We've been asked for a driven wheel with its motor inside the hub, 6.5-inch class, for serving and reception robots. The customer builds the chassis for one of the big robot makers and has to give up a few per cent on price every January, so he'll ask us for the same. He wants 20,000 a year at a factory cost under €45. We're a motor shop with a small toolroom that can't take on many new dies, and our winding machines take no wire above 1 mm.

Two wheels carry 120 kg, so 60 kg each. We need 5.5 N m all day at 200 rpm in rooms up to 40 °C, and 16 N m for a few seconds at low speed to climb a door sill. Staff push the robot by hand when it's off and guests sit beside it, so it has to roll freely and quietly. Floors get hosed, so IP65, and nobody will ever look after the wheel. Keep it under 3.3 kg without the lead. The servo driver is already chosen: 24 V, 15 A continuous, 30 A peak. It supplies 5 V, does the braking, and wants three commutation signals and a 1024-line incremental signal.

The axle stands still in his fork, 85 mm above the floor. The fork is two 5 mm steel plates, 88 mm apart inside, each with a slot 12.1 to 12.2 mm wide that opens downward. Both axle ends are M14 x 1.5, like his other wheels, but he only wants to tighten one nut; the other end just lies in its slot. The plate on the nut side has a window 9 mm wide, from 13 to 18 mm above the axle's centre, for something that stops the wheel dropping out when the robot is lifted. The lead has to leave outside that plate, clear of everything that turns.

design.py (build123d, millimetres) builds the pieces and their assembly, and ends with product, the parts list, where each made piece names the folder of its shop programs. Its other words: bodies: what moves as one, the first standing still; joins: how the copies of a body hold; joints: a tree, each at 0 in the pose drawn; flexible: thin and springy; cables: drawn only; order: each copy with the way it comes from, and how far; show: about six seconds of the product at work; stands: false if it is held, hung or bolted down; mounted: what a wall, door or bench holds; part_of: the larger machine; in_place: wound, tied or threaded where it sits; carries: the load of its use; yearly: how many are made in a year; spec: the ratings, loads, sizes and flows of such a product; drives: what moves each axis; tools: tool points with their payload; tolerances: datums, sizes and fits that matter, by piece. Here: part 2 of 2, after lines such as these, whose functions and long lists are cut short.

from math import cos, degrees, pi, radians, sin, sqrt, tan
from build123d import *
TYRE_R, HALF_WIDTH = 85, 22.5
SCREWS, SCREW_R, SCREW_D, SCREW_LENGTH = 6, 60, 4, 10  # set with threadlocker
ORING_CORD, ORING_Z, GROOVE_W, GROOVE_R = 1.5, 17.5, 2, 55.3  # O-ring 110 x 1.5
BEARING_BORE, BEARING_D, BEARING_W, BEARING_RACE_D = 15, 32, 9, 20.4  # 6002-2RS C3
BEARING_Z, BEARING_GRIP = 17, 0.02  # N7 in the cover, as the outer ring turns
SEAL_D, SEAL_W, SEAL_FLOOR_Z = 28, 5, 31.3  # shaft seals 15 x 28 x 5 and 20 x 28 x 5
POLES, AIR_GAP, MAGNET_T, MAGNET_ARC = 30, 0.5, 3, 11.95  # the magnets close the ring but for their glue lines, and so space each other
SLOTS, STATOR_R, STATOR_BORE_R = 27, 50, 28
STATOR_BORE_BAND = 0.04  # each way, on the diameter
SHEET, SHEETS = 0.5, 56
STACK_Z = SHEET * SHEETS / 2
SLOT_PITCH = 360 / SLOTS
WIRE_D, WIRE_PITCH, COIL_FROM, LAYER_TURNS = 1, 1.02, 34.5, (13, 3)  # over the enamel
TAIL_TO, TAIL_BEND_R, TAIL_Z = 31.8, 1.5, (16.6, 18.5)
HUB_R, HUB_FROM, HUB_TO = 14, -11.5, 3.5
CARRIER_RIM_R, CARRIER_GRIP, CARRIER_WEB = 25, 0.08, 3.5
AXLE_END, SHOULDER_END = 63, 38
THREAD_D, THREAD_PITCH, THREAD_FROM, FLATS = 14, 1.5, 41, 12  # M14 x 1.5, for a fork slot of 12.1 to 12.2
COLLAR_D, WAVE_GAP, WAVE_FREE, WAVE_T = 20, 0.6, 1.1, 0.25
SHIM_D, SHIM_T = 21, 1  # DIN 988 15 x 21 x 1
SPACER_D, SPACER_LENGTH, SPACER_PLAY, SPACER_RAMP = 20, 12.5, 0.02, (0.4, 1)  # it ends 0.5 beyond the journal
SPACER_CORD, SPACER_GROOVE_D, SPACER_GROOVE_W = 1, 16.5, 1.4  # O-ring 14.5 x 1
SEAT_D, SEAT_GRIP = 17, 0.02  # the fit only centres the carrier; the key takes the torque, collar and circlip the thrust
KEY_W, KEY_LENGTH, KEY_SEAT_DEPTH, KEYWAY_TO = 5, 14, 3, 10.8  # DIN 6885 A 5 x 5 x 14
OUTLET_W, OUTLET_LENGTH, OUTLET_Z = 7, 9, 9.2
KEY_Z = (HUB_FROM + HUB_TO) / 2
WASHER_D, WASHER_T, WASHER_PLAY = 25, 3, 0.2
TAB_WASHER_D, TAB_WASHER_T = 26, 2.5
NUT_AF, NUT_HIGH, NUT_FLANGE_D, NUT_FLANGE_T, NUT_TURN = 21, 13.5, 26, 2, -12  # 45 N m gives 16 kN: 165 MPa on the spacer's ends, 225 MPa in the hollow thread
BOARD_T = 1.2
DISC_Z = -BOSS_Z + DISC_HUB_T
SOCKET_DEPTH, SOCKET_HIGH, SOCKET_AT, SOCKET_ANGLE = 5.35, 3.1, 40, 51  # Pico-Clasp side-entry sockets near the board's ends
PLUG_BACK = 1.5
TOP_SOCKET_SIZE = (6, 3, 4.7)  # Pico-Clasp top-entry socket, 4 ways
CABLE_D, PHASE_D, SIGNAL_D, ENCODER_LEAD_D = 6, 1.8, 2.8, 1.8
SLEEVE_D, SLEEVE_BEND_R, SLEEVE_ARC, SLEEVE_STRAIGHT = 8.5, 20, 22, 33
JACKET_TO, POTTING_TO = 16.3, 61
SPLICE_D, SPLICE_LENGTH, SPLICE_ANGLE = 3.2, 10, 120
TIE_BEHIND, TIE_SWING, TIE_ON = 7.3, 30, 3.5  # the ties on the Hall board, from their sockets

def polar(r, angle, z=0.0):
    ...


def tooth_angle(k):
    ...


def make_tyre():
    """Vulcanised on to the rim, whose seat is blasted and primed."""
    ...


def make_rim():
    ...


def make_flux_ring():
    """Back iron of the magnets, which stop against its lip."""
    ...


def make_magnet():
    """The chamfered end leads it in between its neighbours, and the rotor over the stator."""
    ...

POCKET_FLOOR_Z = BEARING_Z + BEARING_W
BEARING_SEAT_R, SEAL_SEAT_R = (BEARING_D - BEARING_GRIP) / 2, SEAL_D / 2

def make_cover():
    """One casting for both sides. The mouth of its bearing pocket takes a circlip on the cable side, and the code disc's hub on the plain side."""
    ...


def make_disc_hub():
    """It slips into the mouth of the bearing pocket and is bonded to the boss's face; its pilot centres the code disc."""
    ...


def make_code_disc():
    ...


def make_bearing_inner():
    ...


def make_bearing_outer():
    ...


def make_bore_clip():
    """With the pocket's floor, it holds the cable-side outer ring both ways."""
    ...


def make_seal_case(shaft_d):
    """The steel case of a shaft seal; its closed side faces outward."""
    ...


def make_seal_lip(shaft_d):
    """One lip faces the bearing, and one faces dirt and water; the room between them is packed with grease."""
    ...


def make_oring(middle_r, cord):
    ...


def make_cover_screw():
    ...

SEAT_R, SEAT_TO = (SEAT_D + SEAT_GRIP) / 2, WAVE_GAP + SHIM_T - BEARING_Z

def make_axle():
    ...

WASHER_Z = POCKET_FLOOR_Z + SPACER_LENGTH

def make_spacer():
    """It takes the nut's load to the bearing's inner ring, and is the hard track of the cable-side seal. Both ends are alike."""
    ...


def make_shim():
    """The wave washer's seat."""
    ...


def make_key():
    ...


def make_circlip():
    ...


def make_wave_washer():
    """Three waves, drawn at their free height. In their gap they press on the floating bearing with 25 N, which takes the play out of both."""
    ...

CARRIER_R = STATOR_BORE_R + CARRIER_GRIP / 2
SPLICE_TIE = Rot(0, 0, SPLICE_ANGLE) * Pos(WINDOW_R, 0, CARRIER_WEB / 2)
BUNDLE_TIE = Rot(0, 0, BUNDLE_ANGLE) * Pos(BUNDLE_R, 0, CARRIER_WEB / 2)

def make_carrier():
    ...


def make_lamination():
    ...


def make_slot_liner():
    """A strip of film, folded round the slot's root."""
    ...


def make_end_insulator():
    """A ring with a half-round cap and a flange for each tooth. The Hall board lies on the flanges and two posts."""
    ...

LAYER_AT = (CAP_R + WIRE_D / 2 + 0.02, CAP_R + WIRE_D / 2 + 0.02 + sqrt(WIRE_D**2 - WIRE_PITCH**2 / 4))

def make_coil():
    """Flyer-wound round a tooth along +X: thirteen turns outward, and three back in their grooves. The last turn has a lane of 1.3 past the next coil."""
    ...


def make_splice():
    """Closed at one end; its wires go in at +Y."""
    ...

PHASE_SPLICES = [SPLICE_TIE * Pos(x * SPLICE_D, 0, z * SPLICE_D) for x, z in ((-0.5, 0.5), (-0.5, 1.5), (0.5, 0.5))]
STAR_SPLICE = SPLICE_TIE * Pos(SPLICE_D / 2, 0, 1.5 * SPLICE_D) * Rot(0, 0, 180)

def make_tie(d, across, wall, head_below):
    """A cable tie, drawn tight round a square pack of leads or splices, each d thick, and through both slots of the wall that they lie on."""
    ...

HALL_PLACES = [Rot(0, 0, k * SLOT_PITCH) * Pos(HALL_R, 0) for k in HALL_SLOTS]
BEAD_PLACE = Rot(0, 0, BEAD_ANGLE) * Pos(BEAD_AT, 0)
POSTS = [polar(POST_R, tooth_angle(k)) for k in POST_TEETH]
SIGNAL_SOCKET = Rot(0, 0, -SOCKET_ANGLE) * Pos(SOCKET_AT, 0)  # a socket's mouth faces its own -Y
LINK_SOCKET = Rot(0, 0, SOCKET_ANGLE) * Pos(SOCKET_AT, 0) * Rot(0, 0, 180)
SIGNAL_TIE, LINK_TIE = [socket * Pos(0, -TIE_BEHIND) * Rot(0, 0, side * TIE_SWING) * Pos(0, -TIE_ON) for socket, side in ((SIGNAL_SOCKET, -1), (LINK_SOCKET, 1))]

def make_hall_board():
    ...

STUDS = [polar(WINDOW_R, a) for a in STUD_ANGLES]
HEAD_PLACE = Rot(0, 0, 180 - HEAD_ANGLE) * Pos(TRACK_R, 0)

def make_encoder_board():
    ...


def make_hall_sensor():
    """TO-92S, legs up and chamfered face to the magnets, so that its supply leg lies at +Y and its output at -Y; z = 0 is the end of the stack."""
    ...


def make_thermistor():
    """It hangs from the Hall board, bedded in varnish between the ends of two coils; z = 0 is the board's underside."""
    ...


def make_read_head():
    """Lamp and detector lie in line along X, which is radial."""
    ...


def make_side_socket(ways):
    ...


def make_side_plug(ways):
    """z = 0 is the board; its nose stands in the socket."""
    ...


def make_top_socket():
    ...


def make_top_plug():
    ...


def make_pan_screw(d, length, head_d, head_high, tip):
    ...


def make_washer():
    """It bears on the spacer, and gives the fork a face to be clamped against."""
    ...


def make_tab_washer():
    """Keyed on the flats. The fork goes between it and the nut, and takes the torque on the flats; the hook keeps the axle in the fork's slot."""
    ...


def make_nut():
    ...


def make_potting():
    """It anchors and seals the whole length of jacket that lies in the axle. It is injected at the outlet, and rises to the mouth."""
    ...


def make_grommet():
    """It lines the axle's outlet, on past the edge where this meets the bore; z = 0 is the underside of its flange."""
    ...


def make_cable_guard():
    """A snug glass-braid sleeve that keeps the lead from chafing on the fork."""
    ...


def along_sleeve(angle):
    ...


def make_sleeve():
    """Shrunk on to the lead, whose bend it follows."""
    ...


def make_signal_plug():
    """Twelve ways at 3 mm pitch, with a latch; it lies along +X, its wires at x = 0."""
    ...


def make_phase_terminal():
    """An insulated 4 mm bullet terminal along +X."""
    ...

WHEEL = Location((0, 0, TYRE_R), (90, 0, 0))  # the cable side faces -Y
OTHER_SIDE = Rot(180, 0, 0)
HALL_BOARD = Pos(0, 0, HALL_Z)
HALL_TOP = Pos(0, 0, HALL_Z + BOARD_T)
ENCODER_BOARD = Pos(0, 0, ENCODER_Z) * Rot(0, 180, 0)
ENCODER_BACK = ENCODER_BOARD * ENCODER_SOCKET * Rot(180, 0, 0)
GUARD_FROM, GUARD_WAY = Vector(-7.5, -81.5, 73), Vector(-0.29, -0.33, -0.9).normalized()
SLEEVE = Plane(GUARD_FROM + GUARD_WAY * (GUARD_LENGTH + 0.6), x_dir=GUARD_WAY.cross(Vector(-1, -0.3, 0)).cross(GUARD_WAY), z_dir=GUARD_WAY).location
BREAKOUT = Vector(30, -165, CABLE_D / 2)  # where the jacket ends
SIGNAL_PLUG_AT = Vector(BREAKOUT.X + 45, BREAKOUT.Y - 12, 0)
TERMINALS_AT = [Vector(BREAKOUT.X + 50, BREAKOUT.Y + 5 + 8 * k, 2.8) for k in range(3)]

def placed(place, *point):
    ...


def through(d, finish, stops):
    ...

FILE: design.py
def cable(d, finish, corners, place=WHEEL):
    """A cable from the first corner to the last, which rounds the corners between as widely as they allow."""
    corners = [placed(place, *c) for c in corners]
    legs = [b - a for a, b in zip(corners, corners[1:])]
    sharp = [0, *(tan(radians(a.get_angle(b)) / 2) for a, b in zip(legs, legs[1:])), 0]
    radii = [leg.length / (sharp[k] + sharp[k + 1]) for k, leg in enumerate(legs)]
    stops = [(corners[0], legs[0].normalized())]
    for k in range(1, len(legs)):
        reach = min(radii[k - 1], radii[k]) * sharp[k]
        stops += [(corners[k] - legs[k - 1].normalized() * reach, legs[k - 1].normalized()), (corners[k] + legs[k].normalized() * reach, legs[k].normalized())]
    stops.append((corners[-1], legs[-1].normalized()))
    return through(d, finish, stops[:1] + [b for a, b in zip(stops, stops[1:]) if (b[0] - a[0]).length > 0.45])


def coil_tail(tooth, finish, inward=0.0):
    """The end of a coil's start (0) or finish (1), or a point further in on its line."""
    return placed(Rot(0, 0, tooth_angle(tooth)), TAIL_TO - inward, LAYER_AT[1] if finish else -LAYER_AT[0], TAIL_Z[finish])


def winding_wires():
    """Star winding. Each phase has three groups of three coils; the middle coil of a group is joined the other way round."""
    wires = []
    for first in range(0, SLOTS, 3):
        for tooth, end in ((first, 1), (first + 1, 0)):
            wires.append([coil_tail(tooth, end), coil_tail(tooth, end, 3.2), coil_tail(tooth + 1, end, 3.2), coil_tail(tooth + 1, end)])
    for phase, first in enumerate(PHASE_TEETH):
        for last in (first + 2, first + 11):
            lane = [polar(27.6, tooth_angle(last + k), z) for k, z in ((2, 18.5), (3.5, 17.4), (5, 16.6))]
            wires.append([coil_tail(last, 1), coil_tail(last, 1, 4), *lane, coil_tail(last + 7, 0, 4.5), coil_tail(last + 7, 0)])
        wires.append(to_splice(first, 0, START_LANES[phase], PHASE_SPLICES[phase] * Pos(0.7, 0, 0.7)))
        wires.append(to_splice(first + 20, 1, STAR_LANES[phase], STAR_SPLICE * Rot(0, 120 * phase, 0) * Pos(0.6, 0)))
    return [cable(WIRE_D, "copper", corners) for corners in wires]


def to_splice(tooth, finish, lane, splice):
    """A phase's first or last tail runs in a glass sleeve along the carrier's rim and down its wall; it is varnished in place."""
    return [coil_tail(tooth, finish), coil_tail(tooth, finish, 5.3), *[polar(*at) for at in lane], placed(splice, 0, SPLICE_LENGTH / 2 + 3, 0), placed(splice, 0, SPLICE_LENGTH / 2, 0)]


PHASE_TEETH = (9, 12, 15)
PHASE_COLOURS = ("yellow plastic", "green plastic", "blue plastic")
START_LANES = ([(26, 135, 15), (24, 150, 15), (23.8, 156, 8)], [(23.8, 158, 13)], [(26, 184, 15), (24, 168, 15), (23.8, 158, 6)])  # r, degrees, z
STAR_LANES = ([(24.4, 47, 16.5), (26.5, 68, 14.6), (26.5, 82, 14.6), (23.8, 94, 14.6)], [(23.5, 84, 13)], [(26, 110, 15), (23.8, 99, 15)])
PHASE_Z, SIGNAL_Z, PHASE_TURN_X = 9.7, 6.8, (-15.4, -18, -20)  # in the outlet, and where each phase wire turns off


def phase_wires():
    wires = []
    for k, (splice, colour) in enumerate(zip(PHASE_SPLICES, PHASE_COLOURS)):
        x, across, mouth = (-0.3, -1, -0.3)[k], 1.85 * (1 - k), splice * Pos(-0.3, SPLICE_LENGTH / 2, -0.3)
        inside = [(x, across, JACKET_TO), (x, across, PHASE_Z), (PHASE_TURN_X[k], across, PHASE_Z), placed(mouth, 0, 4, 0), mouth.position]
        wires.append(cable(PHASE_D, colour, inside))
        end = TERMINALS_AT[k]
        wires.append(cable(PHASE_D, colour, [BREAKOUT, BREAKOUT + (12, 0, 0), end - (15, 0, 0), end], Location()))
    return wires


def to_plug(socket, tie, d, before):
    """The last corners of a lead: through its tie on the Hall board, and into its plug."""
    socket, tie, level = HALL_TOP * socket, HALL_TOP * tie, SOCKET_HIGH / 2
    return [*[placed(tie, 0, y, d / 2) for y in (-before, 0, TIE_ON)], placed(socket, 0, -SOCKET_DEPTH / 2 - PLUG_BACK, level)]


def signal_wires():
    end, tied = SIGNAL_PLUG_AT + (0, 0, 3.45), [placed(BUNDLE_TIE, 0, y, SIGNAL_D / 2) for y in (-6, 0, 9.2)]
    bundle = [(1.5, 0, JACKET_TO), (1.5, 0, SIGNAL_Z), (-19, 0, SIGNAL_Z), *tied, polar(24.3, 265, 23), *to_plug(SIGNAL_SOCKET, SIGNAL_TIE, SIGNAL_D, 5)]
    link = [placed(ENCODER_BACK, 0, 0, TOP_SOCKET_SIZE[2] + PLUG_BACK), placed(ENCODER_BACK, 0, 0, 12), polar(23.8, 68, 10), polar(24.7, 74, 22.4), *to_plug(LINK_SOCKET, LINK_TIE, ENCODER_LEAD_D, 6.5)]
    return [cable(SIGNAL_D, "grey plastic", bundle), cable(ENCODER_LEAD_D, "grey plastic", link),
            cable(SIGNAL_D, "grey plastic", [BREAKOUT, BREAKOUT + (14, 0, 0), end - (14, 0, 0), end], Location())]


def in_sleeve(angle):
    place = SLEEVE * along_sleeve(angle)
    return place.position, Plane(place).z_dir


def lead():
    """Three 1 mm2 phase wires and nine signal wires in a foil screen, whose drain goes to 0 V at the plug, in one PUR jacket; 300 of its 500 mm are drawn"""
    bent, way = in_sleeve(SLEEVE_ARC)
    stops = [((0, -JACKET_TO, TYRE_R), (0, -1, 0)), ((0, 1 - AXLE_END, TYRE_R), (0, -1, 0)), (GUARD_FROM, GUARD_WAY), in_sleeve(0), (bent, way), (bent + way * SLEEVE_STRAIGHT, way),
             ((-60, -122, BREAKOUT.Z), (-0.6, -0.8, 0)), ((-66, -140, BREAKOUT.Z), (0, -1, 0)), ((-41, BREAKOUT.Y, BREAKOUT.Z), (1, 0, 0)), (BREAKOUT, (1, 0, 0))]
    return through(CABLE_D, "black rubber", stops)


def copies(name, count):
    return [f"{name}-{k + 1}" for k in range(count)]


if __name__ == "__main__":
    cover, screw, oring, magnet = make_cover(), make_cover_screw(), make_oring(GROOVE_R + ORING_CORD / 2, ORING_CORD), make_magnet()
    inner, outer, splice = make_bearing_inner(), make_bearing_outer(), make_splice()
    lamination, liner, insulator, coil = make_lamination(), make_slot_liner(), make_end_insulator(), make_coil()
    sensor, terminal = make_hall_sensor(), make_phase_terminal()
    board_screw, encoder_screw = make_pan_screw(2.2, 6.5, 4.2, 1.8, 1.7), make_pan_screw(3, 6, 6, 0.8, 0.35)
    sides = (WHEEL, WHEEL * OTHER_SIDE)
    seal_at, spacer_at = Pos(0, 0, SEAL_FLOOR_Z - SEAL_W), Pos(0, 0, POCKET_FLOOR_Z + SPACER_LENGTH / 2)
    assembly = Compound(children=[
        WHEEL * make_axle(),  # Axle-1
        WHEEL * make_tyre(),  # Tyre-1
        WHEEL * make_rim(),  # Rim-1
        WHEEL * make_flux_ring(),  # Flux ring-1
        *[WHEEL * Rot(0, 0, k * 360 / POLES) * magnet for k in range(0, POLES, 2)],  # North magnet
        *[WHEEL * Rot(0, 0, k * 360 / POLES) * magnet for k in range(1, POLES, 2)],  # South magnet
        *[side * cover for side in sides],  # Cover
        *[side * Pos(polar(SCREW_R, k * 360 / SCREWS, HALF_WIDTH)) * screw for side in sides for k in range(SCREWS)],  # Cover screw
        *[side * Pos(0, 0, ORING_Z) * oring for side in sides],  # O-ring
        *[side * Pos(0, 0, BEARING_Z) * outer for side in sides],  # Bearing outer ring
        *[side * Pos(0, 0, BEARING_Z) * inner for side in sides],  # Bearing inner ring
        WHEEL * Pos(0, 0, BEARING_Z) * make_bore_clip(),  # Bearing circlip-1
        WHEEL * OTHER_SIDE * seal_at * make_seal_case(BEARING_BORE),  # Seal case-1
        WHEEL * OTHER_SIDE * seal_at * make_seal_lip(BEARING_BORE),  # Seal lip-1
        WHEEL * seal_at * make_seal_case(SPACER_D),  # Spacer seal case-1
        WHEEL * seal_at * make_seal_lip(SPACER_D),  # Spacer seal lip-1
        WHEEL * spacer_at * make_spacer(),  # Spacer-1
        WHEEL * spacer_at * make_oring((SPACER_GROOVE_D - SPACER_CORD) / 2, SPACER_CORD),  # Spacer O-ring-1
        WHEEL * Pos(0, 0, DISC_Z) * make_disc_hub(),  # Disc hub-1
        WHEEL * Pos(0, 0, DISC_Z) * make_code_disc(),  # Code disc-1
        WHEEL * Pos(0, 0, SEAT_TO - SHIM_T) * make_shim(),  # Shim-1
        WHEEL * Pos(0, 0, WAVE_GAP / 2 - BEARING_Z) * make_wave_washer(),  # Wave washer-1
        WHEEL * Pos(KEY_SEAT_DEPTH - SEAT_D / 2, 0, KEY_Z) * make_key(),  # Key-1
        WHEEL * Pos(0, 0, HUB_FROM) * Rot(0, 0, -90) * make_circlip(),  # Circlip-1
        WHEEL * make_carrier(),  # Stator carrier-1
        *[WHEEL * Pos(0, 0, k * SHEET - STACK_Z) * lamination for k in range(SHEETS)],  # Lamination
        *[WHEEL * Rot(0, 0, k * SLOT_PITCH) * liner for k in range(SLOTS)],  # Slot liner
        *[side * Pos(0, 0, STACK_Z) * insulator for side in sides],  # End insulator
        *[WHEEL * Rot(0, 0, tooth_angle(k)) * coil for k in range(SLOTS)],  # Coil
        WHEEL * STAR_SPLICE * splice,  # Star splice-1
        *[WHEEL * place * splice for place in PHASE_SPLICES],  # Phase splice
        WHEEL * SPLICE_TIE * make_tie(SPLICE_D, 2, CARRIER_WEB, True),  # Splice tie-1
        WHEEL * BUNDLE_TIE * make_tie(SIGNAL_D, 1, CARRIER_WEB, True),  # Bundle tie-1
        WHEEL * HALL_TOP * SIGNAL_TIE * make_tie(SIGNAL_D, 1, BOARD_T, False),  # Signal tie-1
        WHEEL * HALL_TOP * LINK_TIE * Rot(0, 0, 180) * make_tie(ENCODER_LEAD_D, 1, BOARD_T, False),  # Link tie-1
        WHEEL * HALL_BOARD * make_hall_board(),  # Hall board-1
        *[WHEEL * Pos(0, 0, STACK_Z) * place * sensor for place in HALL_PLACES],  # Hall sensor
        WHEEL * HALL_BOARD * BEAD_PLACE * make_thermistor(),  # Thermistor-1
        *[WHEEL * HALL_TOP * Pos(post) * board_screw for post in POSTS],  # Hall board screw
        WHEEL * HALL_TOP * SIGNAL_SOCKET * make_side_socket(9),  # Signal socket-1
        WHEEL * HALL_TOP * SIGNAL_SOCKET * make_side_plug(9),  # Inner signal plug-1
        WHEEL * HALL_TOP * LINK_SOCKET * make_side_socket(4),  # Link socket-1
        WHEEL * HALL_TOP * LINK_SOCKET * make_side_plug(4),  # Link plug-1
        WHEEL * ENCODER_BOARD * make_encoder_board(),  # Encoder board-1
        WHEEL * ENCODER_BOARD * Pos(0, 0, BOARD_T) * HEAD_PLACE * make_read_head(),  # Read head-1
        *[WHEEL * ENCODER_BOARD * Pos(stud + (0, 0, BOARD_T)) * encoder_screw for stud in STUDS],  # Encoder screw
        WHEEL * ENCODER_BACK * make_top_socket(),  # Encoder socket-1
        WHEEL * ENCODER_BACK * make_top_plug(),  # Encoder plug-1
        WHEEL * Pos(0, 0, WASHER_Z) * make_washer(),  # Washer-1
        WHEEL * Pos(0, 0, WASHER_Z + WASHER_T) * make_tab_washer(),  # Tab washer-1
        WHEEL * Pos(0, 0, WASHER_Z + WASHER_T + TAB_WASHER_T) * Rot(0, 0, NUT_TURN) * make_nut(),  # Flange nut-1
        WHEEL * Pos(0, 0, JACKET_TO) * make_potting(),  # Potting-1
        WHEEL * Pos(-COLLAR_D / 2, 0, OUTLET_Z) * Rot(0, -90, 0) * make_grommet(),  # Grommet-1
        Plane(GUARD_FROM, z_dir=GUARD_WAY).location * make_cable_guard(),  # Cable guard-1
        SLEEVE * make_sleeve(),  # Shrink sleeve-1
        Pos(SIGNAL_PLUG_AT) * make_signal_plug(),  # Signal plug-1
        *[Pos(at) * terminal for at in TERMINALS_AT],  # Phase terminal
    ])

CABLE_SIDE, PLAIN_SIDE = [0, -1, 0], [0, 1, 0]
MAGNETS = copies("North magnet", POLES // 2) + copies("South magnet", POLES // 2)
LAMINATIONS, LINERS, COILS = copies("Lamination", SHEETS), copies("Slot liner", SLOTS), copies("Coil", SLOTS)
COVER_SCREWS, SENSORS = copies("Cover screw", 2 * SCREWS), copies("Hall sensor", 3)
SHAFT_SEAL, SPACER_SEAL = [f"shaft seal {d} x {SEAL_D} x {SEAL_W}, two NBR lips in a steel case, greased" for d in (BEARING_BORE, SPACER_D)]
SPLICES = ["Phase splice-1", "Phase splice-3", "Phase splice-2", "Star splice-1"]
SPLICE = {"bought": "closed-end crimp splice 2.5 mm2 in a glass sleeve", "finish": "white plastic", "grams": 0.4}
CABLE_TIE = {"bought": "cable tie 2.5 mm, heat-stabilised nylon", "material": "PA6", "finish": "#e6e0cc plastic", "flexible": True, "grams": 0.1}


def put(names, way, travel):
    return {"put": [names] if isinstance(names, str) else names, "from": way, "travel": travel}


def cover_steps(n, seal, inward):
    return [{"put": [f"Cover-{n}"]}, put([f"{seal} case-1", f"{seal} lip-1"], inward, 20), put([f"Bearing outer ring-{n}", f"Bearing inner ring-{n}"], inward, 15), put(f"O-ring-{n}", inward, 8)]


def plug_way(socket):
    return list(placed(WHEEL * socket, 0, -1, 0) - placed(WHEEL * socket, 0, 0, 0))


product = {
    "name": "6.5-inch hub servo wheel, double shaft",
    "yearly": 20000,
    "pieces": {
        "Axle": {"folder": "axle", "material": "steel C45", "finish": "blackened steel",
                 "threads": [{"male": True, "d": THREAD_D, "pitch": THREAD_PITCH, "from": [0, 0, s * THREAD_FROM], "to": [0, 0, s * AXLE_END]} for s in (1, -1)]},
        "Tyre": {"folder": "tyre", "material": "rubber NR", "finish": "black rubber"},
        "Rim": {"folder": "rim", "material": "aluminium A380", "finish": "aluminium"},
        "Flux ring": {"folder": "flux_ring", "material": "mild steel S235", "finish": "zinc steel"},
        "Cover": {"folder": "cover", "material": "aluminium A380", "finish": "#17181a paint"},
        "Spacer": {"folder": "spacer", "material": "steel C45", "finish": "blackened steel"},
        "Disc hub": {"folder": "disc_hub", "material": "aluminium 6061-T6", "finish": "aluminium"},
        "Stator carrier": {"folder": "carrier", "material": "aluminium A380", "finish": "aluminium"},
        "Lamination": {"folder": "lamination", "material": "electrical steel M400-50A", "finish": "steel"},  # it comes annealed and with a C5 insulating coat
        "Slot liner": {"folder": "slot_liner", "material": "PET", "finish": "white plastic"},
        "End insulator": {"folder": "end_insulator", "material": "PA6-GF30", "finish": "#e6e0cc plastic"},
        "Hall board": {"folder": "hall_board", "material": "FR4", "finish": "green plastic"},
        "Encoder board": {"folder": "encoder_board", "material": "FR4", "finish": "green plastic"},
        "Washer": {"folder": "washer", "material": "steel C45", "finish": "zinc steel"},
        "Tab washer": {"folder": "tab_washer", "material": "structural steel S355", "finish": "brass"},  # yellow passivated zinc
        "Coil": {"bought": "enamelled copper wire 0.95, 1.27 m, wound in place to 16 turns", "material": "copper", "finish": "copper", "grams": 8.3},
        "North magnet": {"bought": "NdFeB N38SH arc magnet 28 x 10.8 x 3, north inside", "finish": "nickel", "grams": 6.7},
        "South magnet": {"bought": "NdFeB N38SH arc magnet 28 x 10.8 x 3, south inside", "finish": "nickel", "grams": 6.7},
        "Cover screw": {"bought": f"ISO10642 M{SCREW_D}x{SCREW_LENGTH}", "finish": "stainless steel"},  # with the hexalobular socket T20
        "O-ring": {"bought": "ORING 110x1.5", "material": "rubber NBR"},
        "Bearing outer ring": {"bought": "BEARING 6002"},
        "Bearing inner ring": {"bought": "BEARING 6002"},
        "Bearing circlip": {"bought": "circlip for bores DIN 472 32 x 1.2", "material": "spring steel", "finish": "blackened steel", "flexible": True, "grams": 2.2},
        "Seal case": {"bought": SHAFT_SEAL, "material": "steel DC01", "finish": "zinc steel", "grams": 3},
        "Seal lip": {"bought": SHAFT_SEAL, "material": "rubber NBR", "finish": "black rubber", "grams": 0.9},
        "Spacer seal case": {"bought": SPACER_SEAL, "material": "steel DC01", "finish": "zinc steel", "grams": 2.5},
        "Spacer seal lip": {"bought": SPACER_SEAL, "material": "rubber NBR", "finish": "black rubber", "grams": 0.8},
        "Spacer O-ring": {"bought": "ORING 14.5x1", "material": "rubber NBR"},
        "Shim": {"bought": "shim ring DIN 988 15 x 21 x 1", "material": "steel DC01", "finish": "steel", "grams": 1.3},
        "Code disc": {"bought": "reflective code disc, 1024 lines, 44 x 32 x 0.2", "material": "stainless steel 304", "finish": "chrome", "grams": 1},
        "Wave washer": {"bought": "wave washer 15.8 x 20 x 0.25, 1.1 high", "material": "spring steel", "finish": "blackened steel", "flexible": True, "grams": 0.2},
        "Key": {"bought": "parallel key DIN 6885 A 5 x 5 x 14", "material": "steel C45", "finish": "steel", "grams": 2.5},
        "Circlip": {"bought": "circlip DIN 471 17 x 1", "material": "spring steel", "finish": "blackened steel", "flexible": True, "grams": 0.8},
        "Star splice": SPLICE, "Phase splice": SPLICE,
        "Splice tie": CABLE_TIE, "Bundle tie": CABLE_TIE, "Signal tie": CABLE_TIE, "Link tie": CABLE_TIE,
        "Hall sensor": {"bought": "Hall latch SS41F, TO-92S, 5 V", "finish": "black plastic", "grams": 0.1},
        "Thermistor": {"bought": "NTC thermistor 10k, leaded glass bead", "finish": "black plastic", "grams": 0.02},
        "Hall board screw": {"bought": "TAPPING 2.2x6.5"},
        "Signal socket": {"bought": "Molex Pico-Clasp socket 202396-0907, 105 C", "finish": "white plastic", "grams": 0.2},
        "Inner signal plug": {"bought": "Molex Pico-Clasp plug 501330-0900, locking, 105 C", "finish": "white plastic", "grams": 0.1},
        "Link socket": {"bought": "Molex Pico-Clasp socket 202396-0407, 105 C", "finish": "white plastic", "grams": 0.1},
        "Link plug": {"bought": "Molex Pico-Clasp plug 501330-0400, 105 C", "finish": "white plastic", "grams": 0.1},
        "Read head": {"bought": "reflective optical encoder AEDR-9820, 225 lines an inch, 5 V, 115 C", "finish": "black plastic", "grams": 0.1},
        "Encoder screw": {"bought": "ultra-low-head socket screw M3 x 6, head 6 x 0.8", "material": "bolt steel 23MnB4", "finish": "blackened steel", "grams": 0.4,
                          "threads": [{"male": True, "d": 3, "pitch": 0.5, "from": [0, 0, 0], "to": [0, 0, -6]}]},
        "Encoder socket": {"bought": "Molex Pico-Clasp socket 501331-0407, 105 C", "finish": "white plastic", "grams": 0.2},
        "Encoder plug": {"bought": "Molex Pico-Clasp plug 501330-0400 with top entry, 105 C", "finish": "white plastic", "grams": 0.1},
        "Flange nut": {"bought": "serrated hexagon flange nut M14 x 1.5", "material": "steel C45", "finish": "zinc steel", "grams": 29,  # the teeth are not drawn
                       "threads": [{"male": False, "d": THREAD_D, "pitch": THREAD_PITCH, "from": [0, 0, 0], "to": [0, 0, NUT_HIGH]}]},
        "Potting": {"bought": "two-part epoxy potting compound", "material": "resin", "finish": "black plastic", "grams": 0.9},
        "Grommet": {"bought": "oval cable grommet 9 x 7, 7 deep", "material": "silicone", "finish": "black rubber", "grams": 0.1},
        "Cable guard": {"bought": "silicone glass-braid sleeve 6 x 8, 30 long", "material": "silicone", "finish": "#dcd8cc plastic", "grams": 0.9},
        "Shrink sleeve": {"bought": "heat-shrink sleeve, glue lined, 40 long", "material": "rubber EPDM", "finish": "black rubber", "grams": 1.3},
        "Signal plug": {"bought": "signal plug, 12 ways, 3 mm pitch, keyed", "finish": "black plastic", "grams": 2.5},
        "Phase terminal": {"bought": "insulated bullet terminal 4 mm, 20 A", "material": "brass C260", "finish": "brass", "grams": 1.2},  # its PVC sleeve is drawn as one with it
    },
    "bodies": {
        "axle": ["Axle-1"],
        "wheel": ["Tyre-1", "Rim-1", "Flux ring-1", "Disc hub-1", "Code disc-1", *MAGNETS, *COVER_SCREWS,
                  "Bearing circlip-1", "Seal case-1", "Seal lip-1", "Spacer seal case-1", "Spacer seal lip-1",
                  *[c for name in ("Cover", "O-ring", "Bearing outer ring") for c in copies(name, 2)]],
    },
    "joins": [
        ["Flux ring-1", "Rim-1", "press"],  # shrunk in, with the rim at 200 C, so that the knurl clears the O-ring's seat
        ["Tyre-1", "Rim-1", "overmould"], *[[m, "Flux ring-1", "glue"] for m in MAGNETS],
        *[[f"Bearing outer ring-{n}", f"Cover-{n}", "press"] for n in (1, 2)], ["Bearing circlip-1", "Cover-1", "snap"],
        ["Spacer seal case-1", "Cover-1", "press"], ["Seal case-1", "Cover-2", "press"],
        ["Disc hub-1", "Cover-2", "glue"], ["Code disc-1", "Disc hub-1", "glue"],
        ["Stator carrier-1", "Axle-1", "press"], ["Circlip-1", "Axle-1", "snap"], ["Potting-1", "Axle-1", "glue"], ["Grommet-1", "Axle-1", "press"],
        *[[sheet, below, "press"] for below, sheet in zip(LAMINATIONS, LAMINATIONS[1:])],  # the blanking punch presses each sheet on to the six pegs of the last
        *[[sheet, "Stator carrier-1", "press"] for sheet in LAMINATIONS],  # the locked stack is pressed on as one
        *[[coil, "End insulator-1", "linked"] for coil in COILS],  # wound tight round a tooth and both insulators, and varnished
        *[["Splice tie-1", held, "tie"] for held in (*SPLICES, "Stator carrier-1")], ["Bundle tie-1", "Stator carrier-1", "tie"],
        ["Signal tie-1", "Hall board-1", "tie"], ["Link tie-1", "Hall board-1", "tie"],
        *[[part, "Hall board-1", "solder"] for part in (*SENSORS, "Thermistor-1", "Signal socket-1", "Link socket-1")],
        ["Read head-1", "Encoder board-1", "solder"], ["Encoder socket-1", "Encoder board-1", "solder"],
        ["Inner signal plug-1", "Signal socket-1", "press"], ["Link plug-1", "Link socket-1", "press"], ["Encoder plug-1", "Encoder socket-1", "press"],  # held by their contacts and inner locks
    ],
    "tolerances": {
        # Only its press fit keeps the core against the carrier's stop.
        "Lamination": {"features": [{"at": [STATOR_BORE_R, 0, SHEET / 2], "size": [-STATOR_BORE_BAND, STATOR_BORE_BAND]}]},
        "Stator carrier": {"features": [{"at": [CARRIER_R, 0, 0], "size": "js7"}]},
        # JS7 on the pocket as drawn is N7 on the bearing's size.
        "Cover": {"features": [{"at": [BEARING_SEAT_R, 0, BEARING_Z + BEARING_W / 2], "size": "JS7"}]},
    },
    "joints": [{"name": "wheel", "type": "hinge", "on": "axle", "moves": "wheel", "at": [0, 0, TYRE_R], "axis": [0, 1, 0]}],
    "drives": [{"joint": "wheel", "by": ["Coil-1", "North magnet-1"], "rated": 5.5, "peak": 16, "speed": 1560, "brake": False}],
    # The vehicle's weight comes in at the axle and leaves by the tread; it is set at the wheel's centre
    "tools": [{"on": "Tyre-1", "at": [0, 0, TYRE_R], "payload_kg": 60}],
    # Supply, from the vehicle's servo driver, which has the fuse, the stop circuit and the braking through the windings:
    #   24 V phases U, V, W, 6.5 A rated and 19 A peak: bullet terminals, yellow, green and blue wires, phase splices, the coils, the star splice.
    #   5 V, 90 mA: signal plug, screened nine-wire bundle, Hall board (three filtered Hall latches and the line buffer for A and B; the thermistor
    #   has two wires of its own), four-wire link, encoder board (read head, channels A and B). Hall U, V, W and A, B return through the same bundle.
    "cables": [lead(), *phase_wires(), *signal_wires(), *winding_wires()],
    "order": [
        {"group": "Hall board", "steps": [{"put": ["Hall board-1"]}, put(["Signal socket-1", "Link socket-1"], CABLE_SIDE, 5), put([*SENSORS, "Thermistor-1"], PLAIN_SIDE, 5)]},
        {"group": "encoder board", "steps": [{"put": ["Encoder board-1"]}, put("Read head-1", PLAIN_SIDE, 5), put("Encoder socket-1", CABLE_SIDE, 5), put("Encoder plug-1", CABLE_SIDE, 6)]},
        {"group": "core", "steps": [{"put": LAMINATIONS[:1]}, *[put(sheet, CABLE_SIDE, 2) for sheet in LAMINATIONS[1:]]]},
        {"group": "stator", "steps": [
            {"put": ["Stator carrier-1"]}, put("@core", CABLE_SIDE, 30),
            put("End insulator-2", PLAIN_SIDE, 10), put(LINERS, CABLE_SIDE, 30), put("End insulator-1", CABLE_SIDE, 8),
            *[{"put": [coil], "in_place": "wound"} for coil in COILS],
            put("@Hall board", CABLE_SIDE, 15), put(copies("Hall board screw", 2), CABLE_SIDE, 10)]},
        {"group": "cable-side cover", "steps": [*cover_steps(1, "Spacer seal", PLAIN_SIDE), put("Bearing circlip-1", PLAIN_SIDE, 5)]},
        {"group": "plain-side cover", "steps": [*cover_steps(2, "Seal", CABLE_SIDE), put("Disc hub-1", CABLE_SIDE, 8), put("Code disc-1", CABLE_SIDE, 4)]},
        # A comb sets the north magnets at their pitch until their glue holds; the south ones then fill the gaps.
        {"group": "rotor", "steps": [{"put": ["Rim-1"]}, put("Flux ring-1", CABLE_SIDE, 40), {"put": ["Tyre-1"], "in_place": "poured"},
                                     put(MAGNETS[:POLES // 2], PLAIN_SIDE, 40), put(MAGNETS[POLES // 2:], PLAIN_SIDE, 40),
                                     put("@plain-side cover", PLAIN_SIDE, 12), put(COVER_SCREWS[SCREWS:], PLAIN_SIDE, 12)]},
        {"group": "spacer", "steps": [{"put": ["Spacer-1"]}, put("Spacer O-ring-1", CABLE_SIDE, 8)]},
        {"put": ["Axle-1"]}, put(["Key-1", "Grommet-1"], [-1, 0, 0], 8), put("@stator", PLAIN_SIDE, 90), put("Circlip-1", PLAIN_SIDE, 55),
        *[put(splice, CABLE_SIDE, 20) for splice in SPLICES], {"put": ["Splice tie-1", "Bundle tie-1"], "in_place": "tied"},
        # The encoder board comes with the link plugged in; the link's other plug goes ahead through the carrier's window.
        put("@encoder board", PLAIN_SIDE, 20), put(copies("Encoder screw", 2), PLAIN_SIDE, 14),
        put("Inner signal plug-1", plug_way(SIGNAL_SOCKET), 4), put("Link plug-1", plug_way(LINK_SOCKET), 4),
        {"put": ["Signal tie-1", "Link tie-1"], "in_place": "tied"}, {"put": ["Potting-1"], "in_place": "poured"},
        # A 15 mm thimble over the plain end's thread guards the seal's lips, and centres the bearing before the magnets pull.
        put("Shim-1", PLAIN_SIDE, 50), put("Wave washer-1", PLAIN_SIDE, 50), put("@rotor", PLAIN_SIDE, 90),
        put("@cable-side cover", CABLE_SIDE, 50), put(COVER_SCREWS[:SCREWS], CABLE_SIDE, 12), put("@spacer", CABLE_SIDE, 40),
        put("Washer-1", CABLE_SIDE, 28), put("Tab washer-1", CABLE_SIDE, 25), put("Flange nut-1", CABLE_SIDE, 22),
        put("Cable guard-1", list(GUARD_WAY), 30), put("Shrink sleeve-1", list(GUARD_WAY), 10), put(["Signal plug-1", *copies("Phase terminal", 3)], [1, 0, 0], 10),
    ],
    "show": [{"move": {"wheel": 540}, "seconds": 3}, {"move": {"wheel": 0}, "seconds": 3}],
    "carries": [{"on": ["Tyre-1"], "newtons": 590, "way": [0, 0, 1]}],
    "stands": False, "mounted": ["Axle-1"], "part_of": "service robot chassis",
    "spec": {"grams": 2950, "volts": 24, "watts": 156, "ip": 65, "mates": [["Axle-1", "M14x1.5"]], "loads": [{"joint": "wheel", "newton_metres": 16}]},
}
